We want to build a gait trainer for rehab clinics: two powered leg orthoses on a backboard that takes a patient from lying to standing, over a treadmill, with a separate screen for the therapist. Today two or three therapists move the legs of one stroke or spinal patient by hand, and tire before the patient does. We expect to sell about 60 a year. Aim for a build cost under 45,000 dollars.

Patients weigh up to 135 kg and are 1.50 to 1.80 m tall. Leg length and hip width have to be set between patients. They arrive on trolleys with the bed at 900 mm, so the flat board has to meet that. Hips, knees and ankles must all be driven, with walking up to 3 km/h and up to 60 kg taken off the feet. Plan for 10,000 hours of walking, mostly around 2 km/h. The main machine gets 3.0 x 1.3 m of floor in any position, the screen stands beside it, and everything together must stay under 650 kg for upstairs rooms. There is one 230 V, 10 A socket. Staff wipe it down with disinfectant every day.

Safety is what clinics will ask about first. Work to IEC 60601-1. Anything a patient can hold on to must take the heaviest patient's full weight with the standard's factor of 2.5 on tensile strength. Patient and therapist must both be able to stop it. The machine must never be driven down onto standing feet, and if the power fails we have to get the patient down and out.

## Design

## What the patient asks of the machine

The heaviest patient weighs 135 kg, or 1,325 N. He can hang in the harness, lie on the board or lean on one handle, so each is a load case. Taking thigh and lower leg at about 0.245 of stature, the brief's patients need 368 to 441 mm for each. I make both adjustable from 330 to 460.

A stride of 840 mm at 3 km/h takes 1.0 s. The knee's fastest twelfth of a stride turns 22 degrees, which is 262 degrees a second.

## A board that lies down between two columns

A fixed overhead gantry would hold the harness well upright, but its straps wouldn't follow a patient who tilts back. The head unit with the straps therefore rides on the board.

One central column would stand where the flat board must lie. Two columns leave 750 mm between their panels, and the 664 mm back shell passes between them. They are 60 x 120 x 6 tube. The patient, 760 ahead of them, gives 1.0 kN m; with the machine's own weight I estimate 2.1. Shared by two sections of 55,000 mm³, that is 19 MPa.

The carriage travels 860 mm. One motor turns both screw jacks through a 14 mm hexagon shaft, so the sides can't drift apart as two separate motors could. The Tr30 x 6 screws are self-locking. Patient and moving parts weigh an estimated 4 kN, against 6 kN rated.

Two 10 kN actuators tilt the board. Their shortest lever is 120 mm, at both ends of travel: 2 x 10,000 x 0.12 = 2,400 N m. The patient upright, 510 ahead of the pivot, asks 676 N m; with board and orthoses I estimate 1,450.

## Taking weight off without a rigid hook

A hoist alone would jerk the patient at each step. Mine lifts the head unit through two springs of 3.3 N/mm each, whose preload carries the head. Sixty kilograms is 589 N, or 89 mm of their 130 mm travel, which leaves 41 mm for the step. Load cells measure the strap force.

A hanging patient pulls 443 mm ahead of the mast: 587 N m on two 40 x 40 x 5 tubes, 12,300 mm³ together, is 48 MPa in S235.

The pelvis also rises and falls, so each hip unit floats 20 mm each way on rails with a damped 16 N/mm spring. A key through the top panel sets its preload.

## Six joints, two sizes

A ball screw across the knee loses 23% of its torque at the ends of an 80 degree range, and must fit a segment that changes length. A motor in line with the reducer needs no belt, but the knee's would end 507 mm from the centreline; the pod's shell ends at 413 and its lock screw at 455. The therapist works in that space. I use strain wave reducers with the motor alongside, pointing inboard and driving by toothed belt.

| Joint | Rated / peak, N m | Speed, deg/s |
|---|---|---|
| Hip | 174 / 300 | 240 |
| Knee | 79 / 175 | 315 |
| Ankle | 26 / 65 | 180 |

The hip's 2.39 N m motor gives 2.39 x 100 x 0.73 = 174. Lifting the heaviest leg with the board flat asks an estimated 180 to 221 N m, above rated and below peak. The spring brake then holds 3.2 x 100 = 320.

Cost decides that knee and ankle share every part of the joint module except the motor. The ankle's reducer is larger than it needs, but four of six joints become one product.

A crossed roller bearing carries each link. At 300 N m its eight M4 screws, on a 22.5 mm radius, must each pass 1.7 kN by friction. Bare steel at 0.12 would need 14 kN of clamping, more than an M4 bears. Diamond-coated shims grip about four times better. Steel pins stop each joint about 2 degrees beyond its range.

## Fitting legs, hips and feet

Each leg segment slides on two 16 mm chromed rods. A screw with a dog point enters a graduated bar in steps of 10 mm. Cuffs slide sideways on their own rods and pull out for another size.

Lead screws move each hip arm 110 mm in and 65 out from its usual setting. The treadmill has two 250 mm belts, one a foot. From 71 mm inside the usual setting a sole would leave its belt, so a switch at 68 mm disables the treadmill. One wide belt would gain only 11 mm, as the calf cuffs touch at 82. Patients with narrow hips therefore walk at 68, between removable foam pads 42 mm thick, which hook and loop tape holds on the hip units. The pads sit below the waist belt, as at its height they would press into it once an arm moves in by 8 mm. At full weight and a friction of 0.3, the front roller needs 1,325 x 0.3 x 0.037 = 14.7 N m of its 20.

## A handle that takes a whole patient

The tip stands 312 mm ahead of the socket and 291 beside it: 413 N m of bending and 386 of torsion. The weakest section is at the locking screw's holes, where 212 N m on 977 mm³ and 386 N m on 2,909 mm³ give 316 MPa. S355 at 470 MPa has a factor of only 1.5 there. Even a solid 30 mm bar in S355 sees 200 MPa at the socket, a factor of 2.3.

So the 30 x 5 tube is 42CrMo4 at 32 HRC, taken as 950 MPa: factor 3.0. The 60 mm bends stretch the outer fibre by 25%, so it is bent and drilled annealed, then hardened. The M12 screw, in A2-70, has 2.65.

## Made sixty at a time

Injection moulds for covers this large don't pay at 60 sets a year. They are vacuum-formed ABS with 3 degrees of draft; small trims are sintered PA12. Frames are sawn hollow section and laser-cut plate, welded, which also keeps mass down. Rail seats are milled 0.5 mm deep after welding, and peelable shims take up what remains. The hip and pod plates are laser-cut 6061, joint housings are turned, and the cranked links are milled from 7075. Motors, reducers, actuators, rails and power supplies are bought.

## Stopping, and getting down

A stop button on each hip unit opens both channels of a safety relay. Two contactors drop the 48 V, and spring brakes close on the legs, lift and treadmill.

Without a brake the treadmill would run down freely and drag the feet under locked legs. With one its motor is 310 mm long, which still fits under the nose of the base cover. The brake's 2 N m give 2 x 10 = 20 N m at the front roller. At 3 km/h that stops rollers, belts and motor, an estimated 0.04 kg m² at 22.5 rad/s, in 0.04 x 22.5 / 20 = 0.045 s. With an estimated 0.1 s for the brake to close, the belts run on 833 x (0.1 + 0.045 / 2) = 102 mm.

The lift descends only while a wired loop is closed, which bypasses the controller and ends at the lift drive's limit switch input. A foot that lifts its hip unit 16 mm opens it. Once the board leans 60 degrees, another switch bridges it.

On mains failure a battery lays the board flat and lowers it: 45 s of tilt and up to 57 s of lift. Without any power, brake levers, a hand crank and a damped hoist release do the same.

The trunk cable climbs the left column, loops to the carriage and crosses beside the tilt pivot. Three cables plug into each hip unit, and free loops across hip and knee lead to the motors below. The screen cart is wireless.

## Building and servicing it

The frame comes first, then treadmill, columns, the electrics in the base, carriage, cradle and head unit. Columns are set parallel and dowelled. Hip units and legs are built aside with their joint modules and follow, and the covers of base, back and columns come near the end, before the harness. The hip motor has its own plate, screwed on from inboard, so motor and belt change with the hip unit in place.

## Check against the brief

- **Patient size:** met for leg length, 330 to 460 mm against 368 to 441; provided for in hip width, to be tried. The narrowest settings allow stepping only clear of the belts. Those patients have to walk with the arms no further in than 68 mm, which leaves 354 mm between the hip units. The side pads bring that to 354 - 2 x 42 = 270 mm, as much as the narrowest setting leaves without them. The drawn thigh cuffs, slid fully out, touch at 60 mm, so smaller cuffs and a smaller harness have to be added to the model. The fit has to be tried.
- **Trolley at 900 mm:** met by the back pad, whose middle comes down to 895; missed by the pelvis cushion, which slopes up to 995, so its arms have to be redrawn with a hinge that lets its lower end down 95 mm for the transfer. A direct sideways transfer is also missed: the column shrouds, about 1,515 high, flank the torso, and the hip units stand about 340 above the pad. The base cover ends 32 mm above the floor, too low for the legs of a mobile lift, so patients who can't step in need an overhead patient lift. Can every clinic provide one? If not, the columns and hip units have to be laid out anew so that one side opens.
- **3 km/h:** met for speed; the belt reaches 3.6, and the knee 315 degrees a second against 262. The torque that swings the heaviest leg at that pace isn't shown, and must be compared with the joints' peaks.
- **60 kg relief:** met, with 41 mm of spring travel left.
- **Floor:** met; 1,163 mm wide at the widest setting, and about 2.7 m long lying flat with the longest legs.
- **Mass:** estimated 530 kg with the cart; to be weighed.
- **Socket:** met while training; 1,650 W is 7.2 A. The cart's screen runs on its battery and has to charge from the same socket between sessions.
- **10,000 hours:** to be tested. An estimated 320 N on the hip's input bearing gives (2.7/0.32)³ = 600 million turns, or 13,700 hours at an average 730 rpm. The float spring has an estimated fatigue factor of only 1.2.
- **Full weight on a handle:** met for tube and screw. The arm, rails and their M5 screws are to be worked out at 2.5 times the load, then proof-loaded: the patient's weight alone pulls the front width rail off its beam with 1,325 x 811 / 76 = 14.1 kN.
- **Stopping, feet and rescue:** provided for, to be tested. The 102 mm that the belts run on after a stop are calculated and need measuring. By hand the lift moves only 1.5 mm a turn, or 557 turns for the 835 mm from the longest legs' height, so that rescue must be timed.
- **IEC 60601-1:** not shown. Leakage current, insulation and single faults have to be worked out and tested; the lift's loop, for one, has a single channel.
- **Disinfectant:** to be tested on ABS, PVC, PA12, foam, fabric straps and the side pads' tape.
- **Cost:** not costed; parts and work have to be priced against the 45,000 dollars before release. The shared joint module, formed covers and welded frames serve it.

Two more questions stay open. The ankle guides the foot but can't push off: full weight 150 mm ahead of it would ask 199 N m. Is guiding enough? If not, its motor and reducer must grow. With lift and hoist fully up, tilting needs about 2.9 m of ceiling. Are the rooms that high? If not, the travel has to be limited.

The model that follows has no side that opens. Please don't release it for building until you have answered the questions about the patient lift, the ankles and the ceiling.

design.py (build123d, millimetres) builds the pieces and their assembly, and ends with product, the parts list, where each made piece names the folder of its shop programs. Its other words: bodies: what moves as one, the first standing still; joins: how the copies of a body hold; joints: a tree, each at 0 in the pose drawn; stops: copies that meet at the end of a range; loops: pins that close a linkage; couples: gears, screws, belts and cables; springs: their two ends; cables: drawn only; order: each copy with the way it comes from, and how far; show: about six seconds of the product at work; bends: pressed aside as the other moves; carries: the load of its use; yearly: how many are made in a year; spec: the ratings, loads, sizes and flows of such a product; drives: what moves each axis; tools: tool points with their payload; harnesses: wires and cables with their ends, holds and runs, cut to length; tolerances: datums, sizes and fits that matter, by piece. Part 1 of 7:

FILE: design.py
"""Gait rehabilitation trainer: two leg orthoses on a lifting, tilting backboard over a treadmill, with its screen cart.

x runs across the machine (+x is the patient's left), y rearward from the hip axis, z up from the floor.
Outlines are lists of corners (u, v) or (u, v, radius).
"""
import functools
import math
from contextlib import contextmanager
from types import SimpleNamespace as Sizes

from build123d import *


# ---------------------------------------------------------------- general
DRAFT = 3  # formed covers
SKIRT = 12  # a formed sheet runs on past its trim line
WALL, BIG_WALL = 3, 5  # small and large formed covers
WEBBING, WEBBING_T = 38, 2
LEAD_IN, DOWEL_LEAD = 0.5, 1.6  # chamfer of reamed holes, lead of an ISO 8734 dowel
EDGE_BREAK = 0.4  # cut edges of sheet and plate that a hand meets are chamfered before coating, or tumbled if the piece is small
SEAT_GRIP, PIN_GRIP, BUSH_GRIP = 0.005, 0.03, 0.04  # interference of ball bearings on their k5 journals, and of dowels and bushes; a wrapped bush brings its own
SEAT_PLAY = 0.01  # a ball bearing's outer ring slides into its H7 seat
SKIM = 0.5  # depth of the rails' seats, which are milled after welding
BELT_TAKE_UP, TREAD_TAKE_UP = 3, 8  # each way, in slots
PITCH = {3: 0.5, 4: 0.7, 5: 0.8, 6: 1, 8: 1.25, 10: 1.5, 12: 1.75}
CLEARANCE = {3: 3.4, 4: 4.5, 5: 5.5, 6: 6.6, 8: 9, 10: 11, 12: 13.5}
CAP_HEADS = {3: (5.5, 3, 2.5), 4: (7, 4, 3), 5: (8.5, 5, 4), 6: (10, 6, 5), 8: (13, 8, 6), 10: (16, 10, 8)}  # ISO 4762: across, high, key
BUTTON_HEADS = {4: (7.6, 2.2, 2.5), 5: (9.5, 2.75, 3), 6: (10.5, 3.3, 4), 8: (14, 4.4, 5)}  # ISO 7380
NUTS = {"Nut": ("ISO4032", 4, 7, 3.2, 0), "Locking nut": ("ISO7040", 8, 13, 6.8, 2.4), "Thin nut": ("ISO4035", 12, 18, 6, 0), "Lock nut": ("ISO4035", 8, 13, 4, 0)}  # thread, flats, high, collar
CLINCH_NUTS, WASHER_T = {4: (5.4, 7.9, 2), 6: (8.7, 11, 4)}, 1.6  # shank, across, high

# ---------------------------------------------------------------- base frame
RAIL_X, RAIL_TUBE, RAIL_Y = 438, (60, 60, 4), (-680, 1400)
RAIL_CAP = (4, 16)  # head, spigot
FRAME_Z = 45  # underside
RAIL_TOP = FRAME_Z + RAIL_TUBE[1]
RAIL_IN, RAIL_OUT = RAIL_X - RAIL_TUBE[0] / 2, RAIL_X + RAIL_TUBE[0] / 2
CROSS_TUBE, CROSS_Y = (60, 40, 5), (-650, 430, 905, 1370)
CROSS_TOP = FRAME_Z + CROSS_TUBE[1]
FEET_Y, FOOT_PAD = (-600, 480, 1300), (46, 10)
PAD_T, PAD_Y, PAD_HALF = 12, (660, 1010), 54

# ---------------------------------------------------------------- base covers
HEM_Z, SEAM_Y = 32, 455
BASE_PLAN = [(-511, 640, 80), (-491, -788, 170), (0, -815, 2500), (491, -788, 170), (511, 640, 80)]
DECK_Z, NOSE_Z = 130, 220
DECK_BEVEL, NOSE_BEVEL = (90, 36), (152, 62)  # where the bevel starts, how far it draws in
NOSE_RAMP = [(-900, 0), (-130, 0), (-490, NOSE_Z), (-560, 262), (-900, 262)]
WELL = [(-395, -460, 40), (395, -460, 40), (395, 560, 40), (-395, 560, 40)]
WELL_LIP_Z, WELL_STEP_Y = (90, 108), -410  # the well's walls end above the frame, and in front above the belts
NOSE_SCREW, DECK_SCREW = (205, -645), (RAIL_X, 380)
FRONT_SCREW = (123.5, 72)  # ahead of the frame, above the floor
RIB_T, RIB_Y, LEDGE_PADS = 12, {"Front": -662, "Rear": -526}, [(RAIL_X, -200), (RAIL_X, 100)]  # they carry whoever steps on the cover
RIB_END = [(440, 130, 5), (440, RAIL_TOP), (458, RAIL_TOP), (458, 158), (385, NOSE_Z - BIG_WALL)]
RIB_NOTCHES = [(-360, RAIL_TOP), (-360, CROSS_TOP), (30, CROSS_TOP), (30, 182, 12), (90, 182, 12), (90, CROSS_TOP), (220, CROSS_TOP), (220, 130, 5), (280, 130), (280, 194, 5), (306, 194, 5), (306, 130)]
SHROUD_X, SHROUD_DEPTH, SHROUD_BEVEL = 378, 130, (97, 56)
SHROUD = [(250, -90, 70), (1535, -90, 70), (1400, 505, 150), (1140, 505, 30), (1085, 1520, 130), (600, 1505, 150), (600, 112, 230), (250, 112, 70)]
SHROUD_SCREWS, SHROUD_LOW_SCREW, SHROUD_REAR_SCREW = [(718, 1430), (746, 1307), (718, 1026), (763, 421)], (1034, 77), (1337, 333)
SHROUD_STAYS, STAY_D, STAY_PLAY, STAY_IN = [(990, 1455), (640, 535), (616, 252), (524, 132), (1240, 455)], 20, 0.2, 40  # screws on the bevel, this far inside the rim
HUMP_PLUG, HUMP_PLUG_D = (440, 1255), 20
FOOT_STAY_AT, FOOT_STAY_L, FOOT_SCREW_X = (470, 120), 50, 422  # the screw in the flare of the shroud's foot
PANEL_T, PANEL_Z = 3, 90
PANEL_SCREWS = [(718, 200), (802, 200), (718, 560), (718, 1060), (802, 1060), (718, 1430), (802, 1430)]
FINGER_GAP, CURTAIN_FOOT, CURTAIN_T = 25, 4, 1.5  # left at the ends of the panels' slots
HOOD_T, HOOD_HALF = 2, 372
TUNNEL = [(404, 101), (745, 101, 5), (745, 204, 5), (1227, 204, 5), (1227, 240)]
HOOD = [(1229, 210), (1229, 379, 5), (1485.5, 379, 5), (1485.5, 40)]
HOOD_COLLAR, COLLAR_W, COLLAR_SCREWS = [(1227, 243), (1227, 381, 7), (1480, 381)], 70, (1440, 300)  # y of the upper screw, z of the front one
TUNNEL_SCREWS, HOOD_SCREW_X = [(335, CROSS_Y[1]), (354, 1190)], 310

# ---------------------------------------------------------------- treadmill
ROLLER_Y, ROLLER_Z, ROLLER_D, ROLLER_WALL, ROLLER_HALF = (-560, 340), 63, 70, 8, 295
TREAD_X, TREAD_W, TREAD_T, TREAD_RIB = 165, 250, 2, 30
TRACK_RIB, TRACK_GROOVE = (6, 4), (7, 5)  # wide, deep: a rib inside each belt runs in grooves of rollers and deck
STUB_D, STUB_END, STUB_FILLET = 20, 58, 2.5
STUB_FLANGE, STUB_WELD_LAND = 3, 4  # the flange's thickness, and the tube's end face that it leaves free for the weld
WEB_X, WEB_T, WEB_Y, WEB_LOW, FLANGE_X = 354, 6, (-616, 396), 30, 389
FLANGE_Y, FLANGE_EAR = (CROSS_Y[0] - 20, CROSS_Y[1] + 20), 22
UNIT_BOLTS, UNIT_L, UNIT_T, UNIT = 71, 18, 8, [(-55, 0, 9), (0, -31, 25), (55, 0, 9), (0, 31, 25)]  # UFL004 flange unit
TENSION_BLOCK = (16, 16, 30)
BEARER, BEARER_Y, DECK_T, DECK_SINK, DECK_Y = (40, 20), (-440, -110, 220), 12, 5, (-515, 295)
GUARD_Y, GUARD_LIFT, GUARD = 345, 14, (90, 20, 5)
DIVIDER, DIVIDER_Z = (64, 200, 6, (0, 296)), (99, 134)  # between the belts, over the guard's middle
TREAD_BELT = dict(pitch=8, teeth=(24, 24), width=20, centres=104)  # HTD 8M
TREAD_MOTOR_ANGLE, TREAD_MOTOR_X, TREAD_PLATE_T = 110, 290, 6
TREAD_PLATE = [(-678, 91), (-622, 91), (-612, 112, 8), (-548, 112, 8), (-548, 208, 8), (-645, 208, 8), (-678, 150, 8)]

# ---------------------------------------------------------------- lift
COLUMN_Y, COLUMN_TUBE, COLUMN_TOP = 760, (60, 120, 6), 1462
COLUMN_Z = RAIL_TOP + 2 * PAD_T
COLUMN_BOLTS = [(x, y) for x in (-41, 41) for y in (-84, 84)]
LIFT_RANGE = (-700, 160)  # the flat board comes down to a trolley's 900; the longest legs stand at 135
GUIDE_25 = dict(w=23, h=22, top=40, wide=48, long=84, along=35, across=35, screw=6, sink=9)  # ISO 12090 profile rails
GUIDE_20 = dict(w=20, h=17.5, top=30, wide=44, long=77.5, along=36, across=32, screw=5, sink=8.5)
GUIDE_PITCH = 60
LIFT_RAIL, LIFT_BLOCK_Z = 1220, (980, 1260)
SCREW_Y, SCREW_D, NUT_Z, BRACKET_H = 935, 30, 1130, 50
SHAFT_Y, SHAFT_Z, SHAFT_AF = CROSS_Y[2], 145, 14
CHEEK_X, CHEEK_T = 356, 12
CHEEK = [(465, 1275, 44), (600, 1275, 30), (715, 945, 20), (805, 945, 20), (1030, 1035, 40), (1185, 1145, 15), (1185, 1255, 15), (900, 1365, 40), (465, 1365, 44)]
CHEEK_WINDOW = [(725, 1070, 20), (870, 1070, 20), (870, 1205, 20), (680, 1205, 20)]
YOKE_TUBE, YOKE_Y, TIE_AT = (80, 80, 4), 1135, (850, 1315)

# ---------------------------------------------------------------- tilt and cradle
PIVOT = (510, 1320)
TRUNNION_D, BUSH_D = 20, 25
CRANK_X, CRANK_T, CRANK_PIN, PIN_D = 150, 10, (630, 1200), 12
CRANK = [(435, 1290), (560, 1183, 20), (647, 1183, 16), (647, 1217, 16), (604, 1217, 8), (520, 1354, 30), (435, 1354)]
TILT_STROKE, HOIST_STROKE, ACTUATOR_DEAD = 240, 300, 180  # pin to pin is the stroke and the dead length
BEAM_TUBE, BEAM_Y, BEAM_Z, BEAM_HALF = (120, 80, 5), 375, 1322, 480
BEAM_LOW, BEAM_TOP = BEAM_Z - BEAM_TUBE[1] / 2, BEAM_Z + BEAM_TUBE[1] / 2
LUG_X, LUG_T = 340, 12
LUG = [(435, 1282), (555, 1282, 30), (555, 1385, 30), (480, 1447, 15), (365, 1447, 15), (330, BEAM_TOP), (435, BEAM_TOP)]
LUG_COVER, LUG_SCREWS = [(352, 1392, 3), (530, 1392, 3), (478, 1442, 10), (369, 1442, 10)], [(405, 1420), (458, 1420)]
BEAM_END_T, END_CAP_SCREW = 4, (368, 1311)
END_CAP_STEP = [(300, 1338), (385, 1338, 6), (400, 1356, 6), (570, 1356), (570, 1380), (300, 1380)]
END_CAP_X, END_CAP = (372, 510), [(308, 1256), (562, 1256), (562, 1372, 12), (370, 1372, 20), (308, 1372, 8)]
WIDTH_RANGE, WIDTH_RAIL, WIDTH_RAIL_X, WIDTH_RAIL_Y, WIDTH_BLOCK_X = (-110, 65), 340, 306, (337, 413), 370
WIDTH_BLOCKS, WIDTH_BLOCKS_ASIDE = (-80, 0), (-70, 70)  # two blocks on each rail, from the nut; they are pushed apart to reach the rail's screws
WIDTH_SCREW_Z, WIDTH_NUT, WIDTH_BEARING = 1267, 40, 16

TILT_SWITCH = (492, 1378)  # in the right pivot lug: it sees the carriage's cheek once the board leans 60 degrees
WIDTH_WALKING, WIDTH_SWITCH, SWITCH_BRACKET_T = -68, (348, 455), 4  # narrower than this the soles leave their belts; the point of the slide plate's edge that then comes under the switch

# ---------------------------------------------------------------- rescue without power
# The red handle behind the board lets the hoist down against its damper, and a red lever on each leg motor lifts its brake.
# The crank on the rear hood fits the tilt actuators' hexagons, which are wound in turn, and the lift's cross shaft, behind the plug in the right shroud.
HOIST_RELEASE, CRANK_PLUG_D = (-210, 1436), 26
RESCUE_CRANK, RESCUE_CRANK_AT, CLIP_RISE = dict(bar=12, shank=180, throw=100, grip=90), (-120, 215), 13
RELEASE_LEVERS, RELEASE_STUD, RELEASE_HOLE, LIFT_RELEASE_A = {"Brake release": 24, "Lift brake release": 42}, 8, 12, 215

# ---------------------------------------------------------------- backboard
BOARD_Y, PLY_T, FOAM_T = 275, 12, 25
PAD = [(-240, 1370, 60), (240, 1370, 60), (318, 1465, 90), (322, 1875, 250), (228, 2148, 75), (-228, 2148, 75), (-322, 1875, 250), (-318, 1465, 90)]
PAD_DEPTH, PAD_DISH_DEPTH = 66, 26
UPRIGHT_X, UPRIGHT_TUBE, UPRIGHT_TOP = 150, (40, 40, 5), 2125
BUTTON_Z, BUTTON_DEPTH = (1575, 1838, 2100), 10
BACK_SHELL = [(-332, 1200, 100), (332, 1200, 100), (332, 1885, 250), (244, 2148, 100), (-244, 2148, 100), (-332, 1885, 250)]
BACK_DEPTH, BACK_BEVEL, BACK_LOW, BACK_SCREWS = 158, (52, 82), 1384, [(UPRIGHT_X, 1400), (205, 1930)]
COWL, COWL_Y = (330, 76, 6, (0, 2056)), (399, 486)  # its top ends on the shell's bevel in a lip 2.5 thick
MAST_NOTCH, LOOM_NOTCH, LOOM_Z, NOTCH_R = (244, 98), (60, 72), 1490, 5  # wide, deep
MAST_RAIL, MAST_RAIL_Z, MAST_BLOCK_Z = 560, 1832, (1590, 1755)
MAST_X, MAST_Y, MAST_Z, MAST_PLATE_T = 95, 325, (1550, 2252), 6
HOIST_Y, BRIDGE_T, YOKE_REACH, MAST_STOP = 323, 20, 32, (20, 20, 20)
RELIEF, RELIEF_X = 130, 50  # the head sinks this far on two springs: 700 N of relief at 105, and the rest for the step
RELIEF_SPRING = dict(wire=4.5, outer=39, active_coils=31, free_length=360, fitted_length=313)  # 3.3 N/mm each; the preload carries the head
PELVIS_AT, PELVIS_LEAN, PELVIS_PLATE_L = (135, 1040), 11, 340  # one slope from the buttocks to the pad's dish
PELVIS_HALF = [(80, 0, 40), (80, 225, 30), (120, 265, 30), (120, 500, 40)]  # as wide as the narrowest hip setting lets it be

# ---------------------------------------------------------------- head unit and harness
HEAD = [(-140, -155, 32), (140, -155, 32), (140, 380, 32), (-140, 380, 32)]
HEAD_Z, HEAD_END, HEAD_EDGE = (2151, 2215, 2283), 294, 18  # underside, seam, top
BOOM_X, BOOM_T, BOOM = 126, 6, [(-128, 2166, 8), (295, 2166), (295, 2266), (-128, 2266, 8)]
HEAD_BACK_T = MAST_Y - UPRIGHT_TUBE[0] / 2 - BOOM[1][0]
STRAP_X, SPOOL_D = 175, 22
ANCHOR, ROLLER, FAIRLEAD = (-18, 2254), (170, 2180), (-106, 2178)
LEVER_PIVOT, LEVER_X, LEVER_T, CELL_ENDS = (178, 2254), 142, 8, [(140, 2232), (276, 2192)]
AXLE_D, AXLE_PLAY, END_PLAY, CELL_T, SLEEVE_D = 16, 0.2, 0.5, 18, 20
HEAD_SLOTS = [(-105, -5, 2254, 22), (-105, 0, 2202, 10), (-119, 0, 2178, 22)]  # from y, to y, z, width
HEAD_FRONT_SCREWS, HEAD_SIDE_SCREWS = (55, 95), {"top": [(-100, 2230)], "bottom": [(45, 2200), (120, 2181)]}
KEEPER, KEEPER_T, SLIDER_AT = (15, 26), 4, 270  # the red bar over each strap guide: wide, reach
BUCKLE_AT, KARABINER_AT, KARABINER_L = 75, (-45, 1790), 75
SHOULDER_LEAN, GROIN_LEAN = 7.5, 16
WAIST_Z, WAIST_HALF, WAIST_Y, WAIST_T = (1185, 1340), 195, (-100, 130), 5

# ---------------------------------------------------------------- hip unit
HIP_SEAM_X = 322
HIP_COVER = [(-108, 933, 55), (235, 933, 60), (425, 1065, 35), (425, 1150, 35), (300, 1150, 15), (300, 1345, 35), (-108, 1345, 35)]
HIP_CHEEK = [(-108, 933, 55), (235, 933, 60), (388, 1039, 30), (-28, 1032, 40), (-28, 1160, 40), (285, 1175, 30), (285, 1258, 30), (190, 1258, 10), (190, 1345, 35), (-108, 1345, 35)]
HIP_BROW = [(-108, 1180, 25), (150, 1180, 35), (150, 1345, 35), (-108, 1345, 35)]
HIP_DEPTHS = (120, 160, 193)  # floor of the arm's recess, cheek, brow
HIP_BULGE, HIP_INNER_DEPTHS = [(-108, 1085, 45), (270, 1085, 45), (270, 1345, 35), (-108, 1345, 35)], (14, 74)
HIP_PAD, HIP_PAD_RISE = [(-60, 1285, 18), (45, 1285, 18), (45, 1341, 18), (-60, 1341, 18)], 3
SIDE_PAD, SIDE_PAD_T, SIDE_TAPE = (180, 90, 30, (0, -21)), 42, (100, 40, 3)  # between narrow hips and the hip units, which walk no further in than WIDTH_WALKING; below the waist belt
SIDE_PAD_AT = (HIP_SEAM_X - HIP_INNER_DEPTHS[1] - SIDE_TAPE[2], 20, 1136)  # the tape's middle, on the flat of the inner cover
HIP_PLATE = [(-92, 975, 20), (-35, 952, 20), (215, 952, 30), (360, 1050, 15), (360, 1128, 15), (275, 1128, 20), (275, 1326, 20), (-92, 1326, 25)]
HIP_PLATE_WINDOW = [(66, 1205, 15), (100, 1205, 15), (185, 1298, 15), (66, 1298, 15)]
HIP_TAIL = 40  # slope of the belt
HIP_BELT_WINDOW = [(76, -43, 20), (283, -43, 6), (283, 43, 6), (197, 43, 6), (190, 24, 10), (76, 24, 20)]  # along the belt and across it
HIP_MOTOR_PLATE, HIP_MOTOR_SCREWS = (96, 128, 10), (60, 108)
HIP_FRONT_SCREWS = ((351, 407), (1001, 1076))
ARM_X, ARM_T, ARM_Z, ARM_BOSS, ARM_BOLT_Z = 452, 20, 1097, (40, 48), 13
ARM = [(8, 1072, 24), (555, 1072, 30), (555, 1232), (462, 1232), (408, 1126, 70), (8, 1122, 24)]
ARM_COVER_X, ARM_COVER = (446, 510), [(-8, 1060, 34), (568, 1060, 40), (568, 1300, 25), (478, 1300, 25), (400, 1140, 70), (-8, 1132, 34)]
SLIDE_T = 20
FLOAT = 20  # each way: the hip unit rises and falls with the pelvis, and the arm has this room in its recess
FLOAT_RAIL, FLOAT_RAIL_Y, FLOAT_RAIL_Z, FLOAT_BLOCKS, FLOAT_FRAME_T = 220, (35, 258), 1200, (-51, 51), 15
FLOAT_SWITCH, FLOAT_TRIP = (200, 1286), 16  # lifted so far by its foot, the hip unit carries its switch past the top of the frame
FLOAT_FRAME = [(10, 1030, 6), (283, 1030, 6), (283, FLOAT_SWITCH[1] + FLOAT_TRIP, 20), (188, FLOAT_SWITCH[1] + FLOAT_TRIP, 3), (188, 1258, 3), (233, 1258, 8), (233, 1085, 15), (60, 1085, 15), (60, 1280, 6), (10, 1280, 6)]
FLOAT_SPRING_AT, SPRING_SEAT_T, SPRING_CAP, FLOAT_BUFFER = (404, -8, 1098), 12, (36, 25), (12, 20, 8)
FLOAT_SPRING = dict(wire=5, outer=32, active_coils=20, free_length=214, fitted_length=184)  # 16 N/mm; as set it carries the 405 N of hip unit and orthosis and 80 N of leg
FLOAT_ROOM, PRELOAD_COLLAR, PRELOAD_SCREW, PRELOAD_X, KEY_HOLE = 205, 16, 35, 15, 6  # a key through the top panel sets the spring from 425 to 810 N, 20 N a turn
DAMPER_Y, DAMPER = -42, dict(d=16, long=140, rod=8)
FLOAT_SENSOR = (215, 1057)
HANDLE = [(349, -8, 1226), (349, -392, 1226), (192, -396, 1280), (58, -398, 1280)]
HANDLE_D, HANDLE_WALL, HANDLE_BEND, GRIP_D = 30, 5, 60, 36
HANDLE_HRC = 32  # bent and drilled annealed, then quenched and tempered: one handle bears the heaviest patient
HANDLE_SEAT, HANDLE_SOCKET, HANDLE_SCREW, HANDLE_SCREW_Y, HANDLE_FREED = 78, (90, 90), 150, -48, 28 * 360
HANDLE_PIN, HANDLE_STAGGER, SOCKET_SCREWS = 12, 22, (40, 70, 0, (-13, 0))  # the holes for the upright setting lie nearer the end, where no torque passes
HANDLE_BOSS = [(37, 0), (52, 0), (42, 8), (37, 8)]
BROW_PANEL, TOP_PANEL, TRIM_T = (205, 112, 12, (21, 1262)), (50, 300, 8), 1.5
TOP_PANEL_AT, TOP_PANEL_SCREWS = (400, 85), (-135, -45, 45, 135)
STOP_BUTTON = (432, 1127)
HIP_SCREWS = {"floor": [(330, 1105)], "cheek": [(165, 1235), (222, 1228)], "inner": [(130, 985), (335, 1075)], "bulge": [(222, 1280), (-50, 1140)]}
SOCKET_X, SOCKET_Y = 455, (62, 92, 122)

# ---------------------------------------------------------------- legs
HIP_X, HIP_Z, JOINT_STEP = 306, 1010, 34  # output bearing's face; each lower joint lies further in
THIGH, SHANK, LINK_RANGE = 350, 430, (330, 460)
RANGES, SPEEDS = {"hip": (-40, 20), "knee": (0, 80), "ankle": (-20, 20)}, {"hip": 240, "knee": 315, "ankle": 180}
# On the shortest shank, with the knee on its stop, the pods stay 25 apart and the calf cuff clears the knee motor.
# The controller keeps the ankle pods ahead of the columns, which they would reach with hip and knee both at their rear ends.
LINK_T, LINK_BOSS, HUB_D, NECK, NECK_NOTCH = 20, 1, 84, 48, 52
HUB_CENTRE = (5, 5)  # marks the axis that the patient's joint is lined up with
ROD_A, ROD_Y, ROD_D, ROD_END, ROD_SEAT = 106, 32, 16, 432, 48  # ROD_A: outboard of the lower joint's bearing face
ROD_SCREW_Z = (12, 22, 32, 42)
ROD_PLAY, ROD_BUSH = 0.04, (18, 20)  # a rod is ground this much under size, and is 16 f7 with its chrome; the bushes' seats are 18 H7 (ISO 3547)
ROD_BLOCK_Z, ROD_BLOCK = (-215, -153), (32, 92, 3)
CRANK_Z, LINK_SPIGOT, LINK_RECESS, LINK_POCKET = (-120, -143), 58, 64, (26, 50, 7, (0, -70))
GUIDE_Z, GUIDE_FOOT_Z, GUIDE_STEP, GUIDE_HALF = (28, 100), 52, 88, 48
COLLAR = LINK_RANGE[0] + ROD_BLOCK_Z[0] - GUIDE_Z[1]  # ends the link's shortening
SCALE_D, TICK = 12, 10
LOCK_Z, LOCK, UNLOCKED = 54, (22, 36, 50), 4 * 360
LOCK_NOSE = (18, 7)  # carries the lock screw's thread up to the scale bar
POD_BULGE = [(-120, 110, 28), (-100, -80, 42), (40, -80, 50), (88, -25, 40), (88, 110, 28)]
POD_REAR = [(20, 65, 20), (20, -42, 20), (208, 67, 30), (162, 147, 30)]  # the tail rises behind the rod block
POD = [*POD_BULGE[:-1], (88, -2.5, 10), *POD_REAR[2:], (98, 110, 12)]
POD_A = (2, 36, 92, 141)  # inner face, seam, tail's face, bulge's face
POD_TAIL, SPOT_FACE = 30, (12, 0.5)
POD_PLATE = [(-96, 102, 6), (-96, 34, 20), (-72, -40, 20), (-30, -55, 20), (35, -55, 30), (62, -9, 20), (198, 70, 24), (159, 137, 24), (80, 90, 8), (60, 102, 15)]
POD_SCREWS, POD_INNER_SCREWS = [(-52, -30, POD_A[3]), (99, 92, POD_A[2]), (129, 40, POD_A[2])], [(-68, 26), (88, 20)]
CUFF_POST, CUFF_POST_L, CUFF_POST_AT, CUFF_AT, CUFF_T, CUFF_BAR_T = (36, 56), 74, (-74, 68), (-10, 135), 5, 15
CUFF_ROD_D, CUFF_ROD_L, CUFF_ROD_Z, CUFF_PLATE, CUFF_PLATE_T, CUFF_PAD_T = 14, 95, 17, (20, 60, 8), 6, 10
CUFF_SCREW_Z, PACKER, PACKER_T = 20, (26, 14, 3), 3  # the strap passes between shell and bar, and two packers stand in its eyes
CUFF_SLOT, CUFF_LAP, CUFF_SCREW_IN = 6, 14, 6.5  # the shell is set up or down in slots
CUFFS = {"Thigh": dict(x=110, r=84, high=110, rise=15, strap=68), "Calf": dict(x=145, r=56, high=90, rise=-5, strap=68)}  # rise: of the shell over its strap
SOLE_Z, FOOT_X, FOOT_HALF, SOLE_T, FOOT_PLATE_T, SHOE_PLATE_T, INSOLE_T = -112, 163, 52, 5, 6, 6, 12
SOLE = [(-FOOT_HALF, -205, 45), (FOOT_HALF, -205, 50), (FOOT_HALF, 85, FOOT_HALF - 1), (-FOOT_HALF, 85, FOOT_HALF - 1)]
FOOT_STRAPS = {"Toe strap": (-135, 45, 62), "Instep strap": (-86, 62, 92), "Heel strap": (-14, 38, 55)}  # from y, wide, high

# ---------------------------------------------------------------- joint module: stations along its axis
BEARING = dict(bore=35, outer=95, wide=15, inner_pcd=45, outer_pcd=83)  # bolted crossed roller bearing
INPUT_BEARING = dict(outer=22, wide=6)  # ball bearing 6900, next to the pulley
PLATE_A, PLATE_T, CAP_SPIGOT, INPUT_BEARING_A, SHAFT_FLAT = 60, 10, 50, 2, 4.2
SHAFT_END_PLAY = 0.2  # of the input shaft with its two bearings, between the shoulders of hub and cap
HOUSING_FLANGE, HUB_FLANGE, SHIM_T = (124, 25), 56, 0.2
# Knee and ankle turn 315 degrees a second at 3000 rpm; the hip turns 180 there, and 240 at its motor's top speed. 73% of the motor's torque arrives.
POD_DRIVE = Sizes(name="Pod", motor_name="Pod", size=25, ratio=80, outer=85, teeth=63.5, pcd=75, screw=4, boss=40, boss_t=5.5, pilot=20, boss_pcd=30, hub=25, bore=11, key=4,  # knee and ankle
                  step_a=16, flex_a=24, spline_a=46, cap_a=56, hub_a=61.2, plate_a=PLATE_A, motor_a=PLATE_A, lengths=(20, 12, 35), grams=(210, 84, 126), rated=79, peak=175,
                  belt=dict(pitch=5, teeth=(20, 28), width=9, centres=170), servo=dict(flange=60, pilot=50, pcd=70, screw=5, shaft=14, out=24, long=165, release=115, grams=(1850, 420)),
                  reducer="82 N m, 178 N m peak", motor="600 W, 1.91 N m, 3000 rpm, 60 flange with M5 threads, with spring brake 2 N m")
ANKLE_DRIVE = Sizes(**vars(POD_DRIVE) | dict(motor_name="Ankle", rated=26, peak=65, servo=POD_DRIVE.servo | dict(long=130, grams=(1200, 240)),
                                             motor="200 W, 0.64 N m, 3000 rpm, 60 flange with M5 threads, with spring brake 1.3 N m"))
HIP_DRIVE = Sizes(name="Hip", motor_name="Hip", size=32, ratio=100, outer=110, teeth=81.3, pcd=100, screw=5, boss=52, boss_t=6.8, pilot=26, boss_pcd=40, hub=31.4, bore=14, key=5,
                  step_a=26.5, flex_a=28, spline_a=52, cap_a=66, hub_a=72.2, plate_a=71, motor_a=65, lengths=(16, 14, 40), grams=(445, 178, 267), rated=174, peak=300,
                  belt={**POD_DRIVE.belt, "teeth": (28, 28), "width": 15, "centres": 240}, servo=dict(flange=80, pilot=70, pcd=90, screw=6, shaft=19, out=35, long=170, release=145, grams=(2900, 650)),
                  reducer="178 N m, 433 N m peak", motor="750 W, 2.39 N m, 3000 rpm, top speed 4000 rpm, 80 flange with M6 threads, with spring brake 3.2 N m")
HIP_PLATE_X = HIP_X + HIP_DRIVE.plate_a
FLOAT_FRAME_X = HIP_PLATE_X + PLATE_T + GUIDE_20["top"]
GEARED_SERVO = dict(flange=80, pilot=60, pcd=90, shaft=20, long=310)
SERVO_SOCKET_A, TREAD_SOCKET_A, LIFT_SOCKET_A = 85, 230, 175  # behind the flange
PICKUP_L, PICKUP_GAP, CODE_RING, CODE_RING_A, CODE_TAPE, LENGTH_PICKUP_Z = 50, 1, (62, 6), 20, (1.3, 8), 88  # the encoders of joints, lengths and float
PICKUP_FLATS, NUT_SEAT = (7, 6), (20, 1)  # a spanner holds a head along its track while its lock nut is tightened; the nut's flat on a joint housing, wide and deep
STOP_R, STOP_PIN, STOP_OUT, OVERRUN = 55, 8, 7, 2
STOP_GUARD, STOP_GUARD_SCREWS = (126, 12), (65, 115)

# ---------------------------------------------------------------- electrics
TRAY_T, TRAY_HALF, TRAY_Y, TRAY_LIP = 3, 366, (840, 1483), 190
TRAY_TOP = CROSS_TOP + TRAY_T
TERMINAL_Y = 1318
EARTH_X, EARTH_Y, LUGS_T, EARTH_WIRE = 335, 1420, 2, "1.5 mm2 green-yellow"
SUPPLIES = {"Drive supply": ((127, 278, 84), [(-266, TERMINAL_Y)]), "Backup battery": ((90, 160, 100), [(-119, 1110)]), "Control supply": ((40, 113, 100), [(-153, TERMINAL_Y)]),  # size, places
            "Safety relay": ((45, 100, 100), [(-82, TERMINAL_Y)]), "Contactor": ((36, 78, 86), [(-13, TERMINAL_Y), (52, TERMINAL_Y)]),
            "Precharge resistor": ((16, 28, 15), [(20, 1426)]), "Braking regulator": ((40, 110, 60), [(322, TERMINAL_Y)])}
AERIAL_AT, RADIO_AT = (245, 165), (55, 41.5)
INLET_AT, INLET = (-190, 145), (48, 28)
MAIN_SWITCH_AT, MAIN_SWITCH, RESET_AT = (-280, 150), (40, 55), (285, 125)
CONTROLLER_AT, CONTROLLER = (190, 1290), (190, 110)
JUNCTION_Y, JUNCTION_Z, JUNCTION = 368, 1475, (180, 140)
PCB_T, PCB_EDGE, PCB_LIFT = 1.6, 6, 10

PINS = {"axis": {1: "GND", 2: "GND", 3: "+24V", 5: "48V", 6: "48V", 7: "CAN_H", 8: "CAN_L"},  # of the boards' sockets; each 48V and 24V has a fuse of its own
        "lift": {1: "GND", 2: "GND", 3: "BASE_24V", 4: "DOWN3", 5: "48V", 6: "48V", 7: "CAN_H", 8: "CAN_L"},  # 4: the drive's lower limit input
        "tread": {1: "GND", 2: "GND", 3: "BASE_24V", 4: "WIDE3", 5: "48V", 6: "48V", 7: "CAN_H", 8: "CAN_L"},  # 4: the drive's enable input
        "trunk": {1: "GND", 2: "GND", 3: "GND", 4: "GND", 5: "+24V", 6: "WIDE3", 7: "48V", 8: "48V", 9: "48V", 10: "48V", 11: "CAN_H", 12: "CAN_L"},
        "relay": dict(enumerate(("LOGIC_24V", "GND", "STOP1_A", "STOP3_A", "CHECKED", "BRAKE_24V", "SAFE_24V", "STOP1_B", "STOP3_B"), 1)),  # A1, A2, S11, S12, S34, 13, 14, S21, S22
        "contactors": dict(enumerate(("BASE_24V", "FIRST_COIL", "RESET", "MIRROR", "BASE_24V", "SECOND_COIL", "MIRROR", "CHECKED"), 1)),  # coil and mirror contact of each
        "actuator": {1: "GND", 2: "CAN_H", 3: "48V", 4: "CAN_L"},
        "sensor": {1: "GND", 2: "CAN_H", 3: "24V", 4: "CAN_L"},
        "battery": {1: "GND", 2: "MAINS_GOOD", 3: "GND", 4: "BATTERY_GOOD"},
        "reset": {1: "LOGIC_24V", 2: "RESET"}}
FEED_POSTS, FEED_POST_IN, FEED_POST_H = {"+48V": (2, -61), "GND": (14, -77)}, 9, 8.5  # M5 posts for 85 A on the controller board
LIMIT_SOCKETS = {"Left width": (12, {1: "WIDE1", 2: "WIDE2"}), "Right width": (13, {1: "WIDE2", 2: "WIDE3"}), "Tilt": (14, {1: "DOWN1", 2: "DOWN3"})}  # on the junction board
HEADERS = {"Mini-Fit": (4.2, 13.9, 7.3, 0), "Micro-Fit": (3, 8.9, 4.3, 2.15)}  # pitch, mouth to pin 1, pin 1 to the pegs, pegs inside the end pins
BOARD_SOCKETS = {  # edge, place along it, series, pins in each of its two rows
    "Controller board": {"J1": ("+y", -46, "Mini-Fit", 1), "J3": ("+y", -22, "Micro-Fit", 4), "J10": ("+y", 18, "Micro-Fit", 5), "J4": ("-y", -60, "Mini-Fit", 4), "J5": ("-y", -25, "Mini-Fit", 4),
                         "J6": ("-y", 13, "Mini-Fit", 2), "J7": ("-y", 29, "Mini-Fit", 2), "J8": ("-y", 54, "Mini-Fit", 6), "J11": ("-y", 76, "Micro-Fit", 3),
                         "J12": ("-y", -77, "Micro-Fit", 2), "J13": ("+y", 77, "Micro-Fit", 1)},
    "Junction board": {"J1": ("-x", -29, "Mini-Fit", 6), "J11": ("-x", -51, "Micro-Fit", 3), "J2": ("+x", -45, "Mini-Fit", 2),
                       "J3": ("-x", 1, "Mini-Fit", 4), "J4": ("-x", 26, "Mini-Fit", 4), "J5": ("-x", 48, "Micro-Fit", 3), "J6": ("+y", 44, "Micro-Fit", 2),
                       "J7": ("+x", 1, "Mini-Fit", 4), "J8": ("+x", 26, "Mini-Fit", 4), "J9": ("+x", 48, "Micro-Fit", 3), "J10": ("+y", 64, "Micro-Fit", 2),
                       "J12": ("-y", -25, "Micro-Fit", 1), "J13": ("-y", 20, "Micro-Fit", 1), "J14": ("-y", 38, "Micro-Fit", 1)}}
CABLES = {"axis": ("4x1.5+3x0.5 screened robot cable", 10, "1.5", "0.5"), "power": ("4x1.5 robot cable", 9, "1.5", None), "actuator": ("2x1.0+2x0.34 robot cable", 6, "1.0", "0.34"),  # across, heavy and light cores
          "sensor": ("4x0.25 robot cable", 5, "0.25", "0.25"), "encoder": ("4x0.14 cable", 3.5, "0.14", "0.14"), "stop": ("6x0.25 robot cable", 6, None, "0.25"), "button": ("4x0.34 robot cable", 6, None, "0.34"),
          "base": ("4x1.5+4x0.5 screened robot cable", 10, "1.5", "0.5"), "switch": ("2x0.25 cable", 3.5, "0.25", "0.25")}
CLIP_T, CLIP_EAR, TRUNK_D, LOOM_D, LEG_CLIPS, MAST_CLIPS = 1.5, 9, 20, 20, [(70, 1150, 0), (170, 1035, 75)], (2100, 1940)
LOOP_Y, TRUNK_IN, TRUNK_OUT, LEG_EXIT = (784, 958), (1095, 150), (998, 1070), (352, 300)  # the lift's cable loop; through panel, cheek and hip cover

# ---------------------------------------------------------------- cart
CART_AT, CART_TURN = (-1435, -1428), 24
STAR_Z, STAR_T, STAR_ROOT, STAR_BEND, STAR_FILLET, LEG_W = 222, 20, 110, 300, 42, (84, 50)  # the fillets between the legs end short of the bends
CART_LEGS = {"Front": dict(turn=38, slope=12, long=375), "Rear": dict(turn=117, slope=22, long=165)}
CASTOR_D, CASTOR_H, CASTOR_STEM, BOSS_D, CART_HUB = 100, 122, 16, 36, (80, 90, 8)
POST, POST_WALL, POST_TOP, POST_PORT = (72, 120, 28), 4, 2022, 20
SHELF_Z, SHELF, SHELF_T = 930, [(40, -300, 15), (320, -300, 30), (320, 300, 30), (40, 300, 15)], 8
SCREEN, SCREEN_AT, SCREEN_TILT, VESA = (980, 595, 70), (135, 1616), 9, 200


# ================================================================ sketches and features
X, Y, Z = Vector(1, 0, 0), Vector(0, 1, 0), Vector(0, 0, 1)
CUT, KEEP = Mode.SUBTRACT, Mode.INTERSECT
SIDES = {1: "left", -1: "right"}


def polar(r, degrees):
    return Vector(r * math.cos(math.radians(degrees)), r * math.sin(math.radians(degrees)))


def tan(degrees):
    return math.tan(math.radians(degrees))


def across(axis, at=0):
    """The sketch plane square to an axis: (y, z) for x, (x, z) for y, (x, y) for z."""
    return {"x": Plane.YZ.offset(at), "y": Plane.XZ.offset(-at), "z": Plane.XY.offset(at)}[axis]


def oblong(w, h, r=0, at=(0, 0), turn=0):
    spots = [Vector(at) + Vector(u * w / 2, v * h / 2).rotate(Axis.Z, turn) for u, v in ((-1, -1), (1, -1), (1, 1), (-1, 1))]
    return [(p.X, p.Y, r) for p in spots]


def circle(d, at=(0, 0)):
    return Face(Wire.make_circle(d / 2, Plane(origin=(*at, 0))))


def hexagon(flats):
    return [tuple(polar(flats / math.sqrt(3), 60 * k))[:2] for k in range(6)]


def course(corners, closed=False):
    """A line through corners as its bends: (where it starts, where it ends, radius, angle turned to the left)."""
    points, bends = [Vector(c[0], c[1]) for c in corners], []
    for k, (corner, p) in enumerate(zip(corners, points)):
        r = corner[2] if len(corner) > 2 and (closed or 0 < k < len(points) - 1) else 0
        come, go = (p - points[k - 1]).normalized(), (points[(k + 1) % len(points)] - p).normalized()
        angle = math.degrees(math.atan2(come.cross(go).Z, come.dot(go))) if r else 0
        bends.append((p - come * r * tan(abs(angle) / 2), p + go * r * tan(abs(angle) / 2), r, angle))
    return bends


def reeved(wheels):
    """The same for a strap that runs round wheels (u, v, radius); a negative radius turns it to the right."""
    runs = []
    for (u0, v0, r0), (u1, v1, r1) in zip(wheels, wheels[1:]):
        heading = math.degrees(math.atan2(v1 - v0, u1 - u0) - math.asin((r1 - r0) / math.hypot(u1 - u0, v1 - v0)))
        runs.append((Vector(u0, v0) + polar(r0, heading - 90), Vector(u1, v1) + polar(r1, heading - 90), heading))
    turns = [(a[1], b[0], abs(w[2]), (b[2] - a[2]) % math.copysign(360, w[2])) for a, b, w in zip(runs, runs[1:], wheels[1:])]
    return [(runs[0][0], runs[0][0], 0, 0), *turns, (runs[-1][1], runs[-1][1], 0, 0)]


def closed_face(bends):
    edges = []
    for (start, end, r, angle), after in zip(bends, bends[1:] + bends[:1]):
        if abs(angle) > 1e-6:
            crown = (start + end) / 2 + (end - start).cross(Z) * tan(angle / 4) / 2
            edges.append(Edge.make_three_point_arc(start, crown, end))
        if (after[0] - end).length > 1e-6:
            edges.append(Edge.make_line(end, after[0]))
    return Face(Wire(edges))


def sketch(corners):
    return corners if isinstance(corners, Face) else closed_face(course(corners, closed=True))


def band(bends, thickness):
    """The section of a strip whose middle follows these bends."""
    heads = [(b[0] - a[1]).normalized() for a, b in zip(bends, bends[1:])]
    sides = [(Z.cross(a) * thickness / 2, Z.cross(b) * thickness / 2) for a, b in zip(heads[:1] + heads, heads + heads[-1:])]
    right = [(p - m, q - n, r, angle) for (p, q, r, angle), (m, n) in zip(bends, sides)]
    left = [(q + n, p + m, r, -angle) for (p, q, r, angle), (m, n) in zip(bends, sides)]
    return closed_face(right + left[::-1])


def inset(corners, by):
    """An anticlockwise outline drawn in all round."""
    points, out = [Vector(c[0], c[1]) for c in corners], []
    for k, (corner, p) in enumerate(zip(corners, points)):
        come, go = (p - points[k - 1]).normalized(), (points[(k + 1) % len(points)] - p).normalized()
        q = p + Z.cross(come + go) * by / (1 + come.dot(go))
        out.append((q.X, q.Y, max(corner[2] - by * math.copysign(1, come.cross(go).Z), 0) if len(corner) > 2 else 0))
    return out


def slab(axis, corners, start, end, mode=Mode.ADD):
    """Extrudes a sketch along an axis."""
    extrude(across(axis, start) * sketch(corners), end - start, dir={"x": X, "y": Y, "z": Z}[axis], mode=mode)


def disc(axis, d, start, end, at=(0, 0), mode=Mode.ADD):
    slab(axis, circle(d, at), start, end, mode)


def block(xs, ys, zs, mode=Mode.ADD):
    slab("z", [(xs[0], ys[0]), (xs[1], ys[0]), (xs[1], ys[1]), (xs[0], ys[1])], *zs, mode)


def turned(profile, mode=Mode.ADD):
    """Revolves corners (diameter, z) about z."""
    revolve(Plane.XZ * sketch([(d / 2, *rest) for d, *rest in profile]), Axis.Z, mode=mode)


def box_tube(axis, size, length):
    """EN 10219 hollow section, centred on its origin."""
    w, h, wall = size
    slab(axis, oblong(w, h, 2 * wall), -length / 2, length / 2)
    slab(axis, oblong(w - 2 * wall, h - 2 * wall, wall), -length / 2, length / 2, CUT)


def tub(axis, corners, rim, depth, edge, wall, bevel=None):
    """A drafted body that rises from its rim to a rounded top, less a wall. bevel: the height where it starts, and how far it draws in."""
    way, depth, lean = math.copysign(1, depth), abs(depth), wall / math.cos(math.radians(DRAFT))
    levels = [(h, lean + h * tan(DRAFT)) for h in (-SKIRT, depth - wall)]
    if bevel:
        slope = math.degrees(math.atan2(bevel[1] - bevel[0] * tan(DRAFT), depth - bevel[0]))
        knee = bevel[0] - wall * math.sin(math.radians(slope + DRAFT) / 2) / math.cos(math.radians(slope - DRAFT) / 2)
        levels[1:] = [(knee, lean + knee * tan(DRAFT)), (depth - wall, bevel[1] + wall * tan(45 - slope / 2))]
    with BuildPart() as body:
        loft([across(axis, rim + way * h) * sketch(inset(corners, by)) for h, by in levels], ruled=True)
        if edge:
            heights = [rim + way * h for h, _ in levels[1:]]
            fillet([e for e in body.edges() if any(abs(tuple(e @ 0.5)["xyz".index(axis)] - h) < 1e-3 for h in heights)], edge - wall)
    return body.part


def shell(body, wall, xs=(-3000, 3000), ys=(-3000, 3000), zs=(-3000, 3000)):
    """A formed cover: the body less the room inside it, trimmed."""
    add(body(0))
    block(xs, ys, zs, KEEP)
    add(body(wall), mode=CUT)


def other_hand(make):
    with BuildPart() as piece:
        add(make())
        mirror(about=Plane.YZ, mode=Mode.REPLACE)
    return piece.part


# ================================================================ parts list and fixing holes
PIECES, MAKERS, HOLES = {}, {}, {}
STEEL, STRONG_STEEL, TOUGH_STEEL = "mild steel S235", "structural steel S355", "alloy steel 42CrMo4"
ALLOY, SHEET_ALLOY = "aluminium 6061-T6", "aluminium 5052-H32"
IVORY, IVORY_PAINT, SILVER, RED, GREY_CLOTH, BLACK_CLOTH = "#e9e7e0 plastic", "#e9e7e0 paint", "aluminium", "#a3161c paint", "#b4b6bc fabric", "#161618 fabric"
RED_ANODISED, BLACK_ANODISED = "#a3161c anodised", "#1a1a1c anodised"


def listed(name, entry):
    def enter(make):
        PIECES[name], MAKERS[name] = entry, functools.cache(make)
        return MAKERS[name]
    return enter


def made(name, material, finish, **more):
    return listed(name, {"folder": name.lower().replace(" ", "_"), "material": material, "finish": finish, **more})


def bought(name, sold_as, material=None, finish=None, grams=None, **more):
    return listed(name, {"bought": sold_as, **({"material": material, "finish": finish, "grams": grams} if material else {}), **more})


def thread(male, d, start, end, pitch=None):
    return {"male": male, "d": d, "pitch": pitch or PITCH[d], "from": list(start), "to": list(end)}


def slot_face(h):
    return Plane(h["at"], x_dir=h["slot"], z_dir=h["along"]) * sketch(oblong(h["d"] + 2 * h["slot"].length, h["d"], h["d"] / 2))


def fixing_holes(piece):
    """Cuts the piece's share of each hole series: the clearance, slotted, counterbored, reamed and tapped holes that the layout gives it."""
    drills = []
    for h in HOLES.get(piece, []):
        d, depth = h["d"], h["depth"]
        mouth = [(d, -1)]
        if "tap" in h:
            mouth = [(h["tap"], -1), (h["tap"], h["tap_depth"]), (d, h["tap_depth"])] if h["blind"] else [(h["tap"], -1)]
        elif "counterbore" in h:
            mouth = [(h["counterbore"][0], -1), h["counterbore"], (d, h["counterbore"][1])]
        elif "ream" in h:
            if d >= STOP_PIN:  # dowels bring their own lead-in
                mouth = [(d + 2 * LEAD_IN, -1), (d + 2 * LEAD_IN, 0), (d, LEAD_IN)]
            if h["blind"]:
                mouth, d = [*mouth, (d, depth - 0.5), (d - 0.3, depth - 0.5)], d - 0.3
        floor = [(d, depth), (0, depth + 0.3 * d)] if h["blind"] else [(mouth[-1][0], depth + 1), (0, depth + 1)]
        section = Plane.XZ * sketch([(dia / 2, z) for dia, z in [(0, -1), *mouth, *floor]])
        drills.append(Solid.extrude(slot_face(h), h["along"] * depth) if "slot" in h else Plane(h["at"], z_dir=h["along"]) * Solid.revolve(section, 360, Axis.Z))
    if drills:
        add(drills, mode=CUT)

# ================================================================ covers
@functools.cache
def base_body(wall):
    with BuildPart() as nose:
        add(tub("z", BASE_PLAN, HEM_Z, NOSE_Z - HEM_Z, 30, wall, (NOSE_BEVEL[0] - HEM_Z, NOSE_BEVEL[1])))
        slab("x", inset(NOSE_RAMP, wall), -600, 600, KEEP)
        ramp = max(nose.faces(), key=lambda f: f.normal_at().Y)
        fillet([e for e in ramp.edges() if e.center().Z > HEM_Z], 14 - wall)
    with BuildPart() as body:
        add(tub("z", BASE_PLAN, HEM_Z, DECK_Z - HEM_Z, 20, wall, (DECK_BEVEL[0] - HEM_Z, DECK_BEVEL[1])))
        add(nose.part)
        loft([across("z", z) * sketch(inset(WELL, -wall - (z - HEM_Z) * tan(DRAFT))) for z in (0, NOSE_Z + 10)], ruled=True, mode=CUT)
        lip = [e for e in body.edges(Select.LAST) if min(v.Z for v in e.vertices()) > DECK_BEVEL[0] and all(abs((e @ t).X) < RAIL_IN + 2 and WELL[0][1] - 20 < (e @ t).Y < WELL[2][1] + 20 for t in (0, 0.5, 1))]
        fillet(lip, 10 - wall)
    return body.part


@made("Base cover", "ABS", IVORY)
def make_base_cover():
    with BuildPart() as cover:
        shell(base_body, BIG_WALL, ys=(-900, SEAM_Y - 1), zs=(HEM_Z, 300))
        for s in SIDES:
            disc("z", 20, 0, WELL_LIP_Z[1], (s * (WELL[1][0] + 4), WELL_STEP_Y), CUT)
        for end, lip in zip((SEAM_Y, WELL_STEP_Y), WELL_LIP_Z):
            slab("z", [(-RAIL_IN - 12, WELL[0][1] - 14), (RAIL_IN + 12, WELL[0][1] - 14), (RAIL_IN + 12, end), (-RAIL_IN - 12, end)], 0, lip, CUT)
        fixing_holes("Base cover")
    return cover.part


def nose_rib(corners):
    with BuildPart() as rib:
        slab("y", corners, -RIB_T / 2, RIB_T / 2)
    return rib.part


RIB_START = [(-x, *rest) for x, *rest in RIB_END[::-1]]


@made("Front nose rib", "plywood", "beech")
def make_front_nose_rib():
    return nose_rib(RIB_START[:3] + RIB_NOTCHES + RIB_END)


@made("Rear nose rib", "plywood", "beech")
def make_rear_nose_rib():
    return nose_rib(RIB_START + RIB_END)


@bought("Ledge pad", "self-adhesive rubber block 16 x 80 x 20", "rubber", "black rubber", 30)
def make_ledge_pad():
    with BuildPart() as pad:
        slab("z", oblong(16, 80), 0, DECK_Z - BIG_WALL - RAIL_TOP)
    return pad.part


@functools.cache
def shroud_body(wall):
    return tub("x", SHROUD, SHROUD_X, SHROUD_DEPTH, 24, wall, SHROUD_BEVEL)


def column_shroud(hand):
    with BuildPart() as shroud:
        shell(shroud_body, BIG_WALL, xs=(SHROUD_X + 0.5, 600), ys=(SEAM_Y + 1, 1600), zs=(HEM_Z, 1600))
        if hand == "Right":
            mirror(about=Plane.YZ, mode=Mode.REPLACE)
        fixing_holes(f"{hand} column shroud")
    return shroud.part


@made("Left column shroud", "ABS", IVORY)
def make_left_column_shroud():
    return column_shroud("Left")


@made("Right column shroud", "ABS", IVORY)
def make_right_column_shroud():
    return column_shroud("Right")


STAY_MITRE = math.degrees(math.atan2(SHROUD_DEPTH - SHROUD_BEVEL[0], SHROUD_BEVEL[1] - SHROUD_BEVEL[0] * tan(DRAFT)))
STAY_L = SHROUD_DEPTH - (SHROUD_BEVEL[1] - STAY_IN) * tan(STAY_MITRE) - (BIG_WALL + STAY_PLAY) / math.cos(math.radians(STAY_MITRE))
STAY_TOP = Pos(0, 0, STAY_L) * Rot(0, STAY_MITRE, 0)


@made("Shroud stay", ALLOY, SILVER)  # ties the shroud's bevel to the panel
def make_shroud_stay():
    with BuildPart() as stay:
        disc("z", STAY_D, 0, SHROUD_DEPTH)
        split(bisect_by=Plane(STAY_TOP), keep=Keep.BOTTOM)
        fixing_holes("Shroud stay")
    return stay.part


@made("Foot stay", ALLOY, SILVER)
def make_foot_stay():
    with BuildPart() as stay:
        disc("z", STAY_D, 0, FOOT_STAY_L)
        fixing_holes("Foot stay")
    return stay.part


@bought("Cover knob", "stainless high knurled thumb screw DIN 464 M4 x 10", "stainless steel", "stainless steel", 8, threads=[thread(True, 4, (0, 0, 0), (0, 0, -10))])
def make_cover_knob():
    return turned_piece([(0, -10), (3.2, -10), (4, -9.6), (4, 0), (8, 0), (8, 6), (16, 6, 0.4), (16, 9.5, 0.4), (0, 9.5)])


def blanking_plug(hole_d):
    d = hole_d - 0.2
    return turned_piece([(0, 3), (d - 2, 3), (d - 2, -10), (d - 1, -10), (d + 1.2, -BIG_WALL - 0.3), (d, -BIG_WALL - 0.3), (d, 0), (d + 6, 0), (d + 6, 6, 4), (0, 6)])


@bought("Hump plug", "domed snap-in blanking plug for a 20 hole", "nylon", "black plastic", 3)
def make_hump_plug():
    return blanking_plug(HUMP_PLUG_D)


@bought("Crank plug", "domed snap-in blanking plug for a 26 hole", "nylon", "#d5281e plastic", 4)
def make_crank_plug():
    return blanking_plug(CRANK_PLUG_D)


def lift_slot(y, wide, bottom, top):
    """The slot for something that rides with the carriage."""
    bottom, top = bottom + LIFT_RANGE[0] - FINGER_GAP, top + LIFT_RANGE[1] + FINGER_GAP
    return oblong(wide, top - bottom, min(4, wide / 2), (y, (bottom + top) / 2))


RIDERS = {"Slot": (SCREW_Y, 56, [(NUT_Z, NUT_Z + BRACKET_H)]),  # y and width of each slot, and from where to where something passes it
          "Rail": (COLUMN_Y, 56, [(z - GUIDE_25["long"] / 2, z + GUIDE_25["long"] / 2) for z in LIFT_BLOCK_Z]),
          "Cable": (TRUNK_OUT[0], 34, [(TRUNK_OUT[1] - TRUNK_D, TRUNK_OUT[1] + TRUNK_D)])}


@made("Column panel", SHEET_ALLOY, IVORY_PAINT)
def make_column_panel(edge_break=EDGE_BREAK):
    with BuildPart() as panel:
        slab("x", SHROUD, -PANEL_T / 2, PANEL_T / 2)
        block((-5, 5), (SEAM_Y + 1, 1600), (PANEL_Z, 1600), KEEP)
        if edge_break:
            chamfer(panel.edges().filter_by(Axis.X, reverse=True), edge_break)
        for y, wide, riders in RIDERS.values():
            slab("x", lift_slot(y, wide, riders[0][0], riders[-1][1]), -5, 5, CUT)
        disc("x", 26, -5, 5, (SHAFT_Y, SHAFT_Z), CUT)
        fixing_holes("Column panel")
    return panel.part


def make_curtain(slot):
    """Keeps fingers out of a slot of the panel; its lips are drawn cut away where they are parted"""
    _, wide, riders = RIDERS[slot]
    ends = riders[0][0], riders[-1][1]
    with BuildPart() as curtain:
        slab("x", inset(lift_slot(0, wide, *ends), -8), 0, CURTAIN_FOOT + CURTAIN_T)
        slab("x", lift_slot(0, wide, *ends), 0, CURTAIN_FOOT, CUT)  # the lips stand beyond the tips of the bracket's screws
        slab("x", lift_slot(0, 2, *ends), 0, 10, CUT)
        for low, high in riders:
            slab("x", oblong(wide - 7, high - low + 1, 0, (0, (low + high) / 2)), 0, 10, CUT)
    return curtain.part


for slot, grams in zip(RIDERS, (190, 250, 150)):
    bought(f"{slot} curtain", f"self-adhesive twin-lip rubber slot seal {RIDERS[slot][1] + 16} wide, cut to length", "rubber", "#d8d6d0 plastic", grams)(functools.partial(make_curtain, slot))


@made("Tunnel cover", SHEET_ALLOY, IVORY_PAINT)
def make_tunnel_cover():
    with BuildPart() as cover:
        slab("x", band(course(TUNNEL), HOOD_T), -HOOD_HALF, HOOD_HALF)
        fixing_holes("Tunnel cover")
    return cover.part


@made("Rear hood", SHEET_ALLOY, IVORY_PAINT)
def make_rear_hood():
    back = HOOD[-1][0]
    with BuildPart() as hood:
        slab("x", band(course(HOOD), HOOD_T), -HOOD_HALF, HOOD_HALF)
        with BuildSketch(across("y", back)):
            with Locations(INLET_AT):
                RectangleRounded(INLET[0] + 14, INLET[1] + 14, 4)
            with Locations(AERIAL_AT):
                Circle(14)
            with Locations(MAIN_SWITCH_AT, RESET_AT):
                Circle(18)
            with Locations((0, 285)), GridLocations(30, 0, 19, 1):
                SlotOverall(90, 7, rotation=90)  # vents
        extrude(amount=HOOD_T, both=True, mode=CUT)
        fixing_holes("Rear hood")
    return hood.part


@made("Hood collar", SHEET_ALLOY, IVORY_PAINT)
def make_hood_collar():
    return webbing(course(HOOD_COLLAR), COLLAR_W, HOOD_T, name="Hood collar")
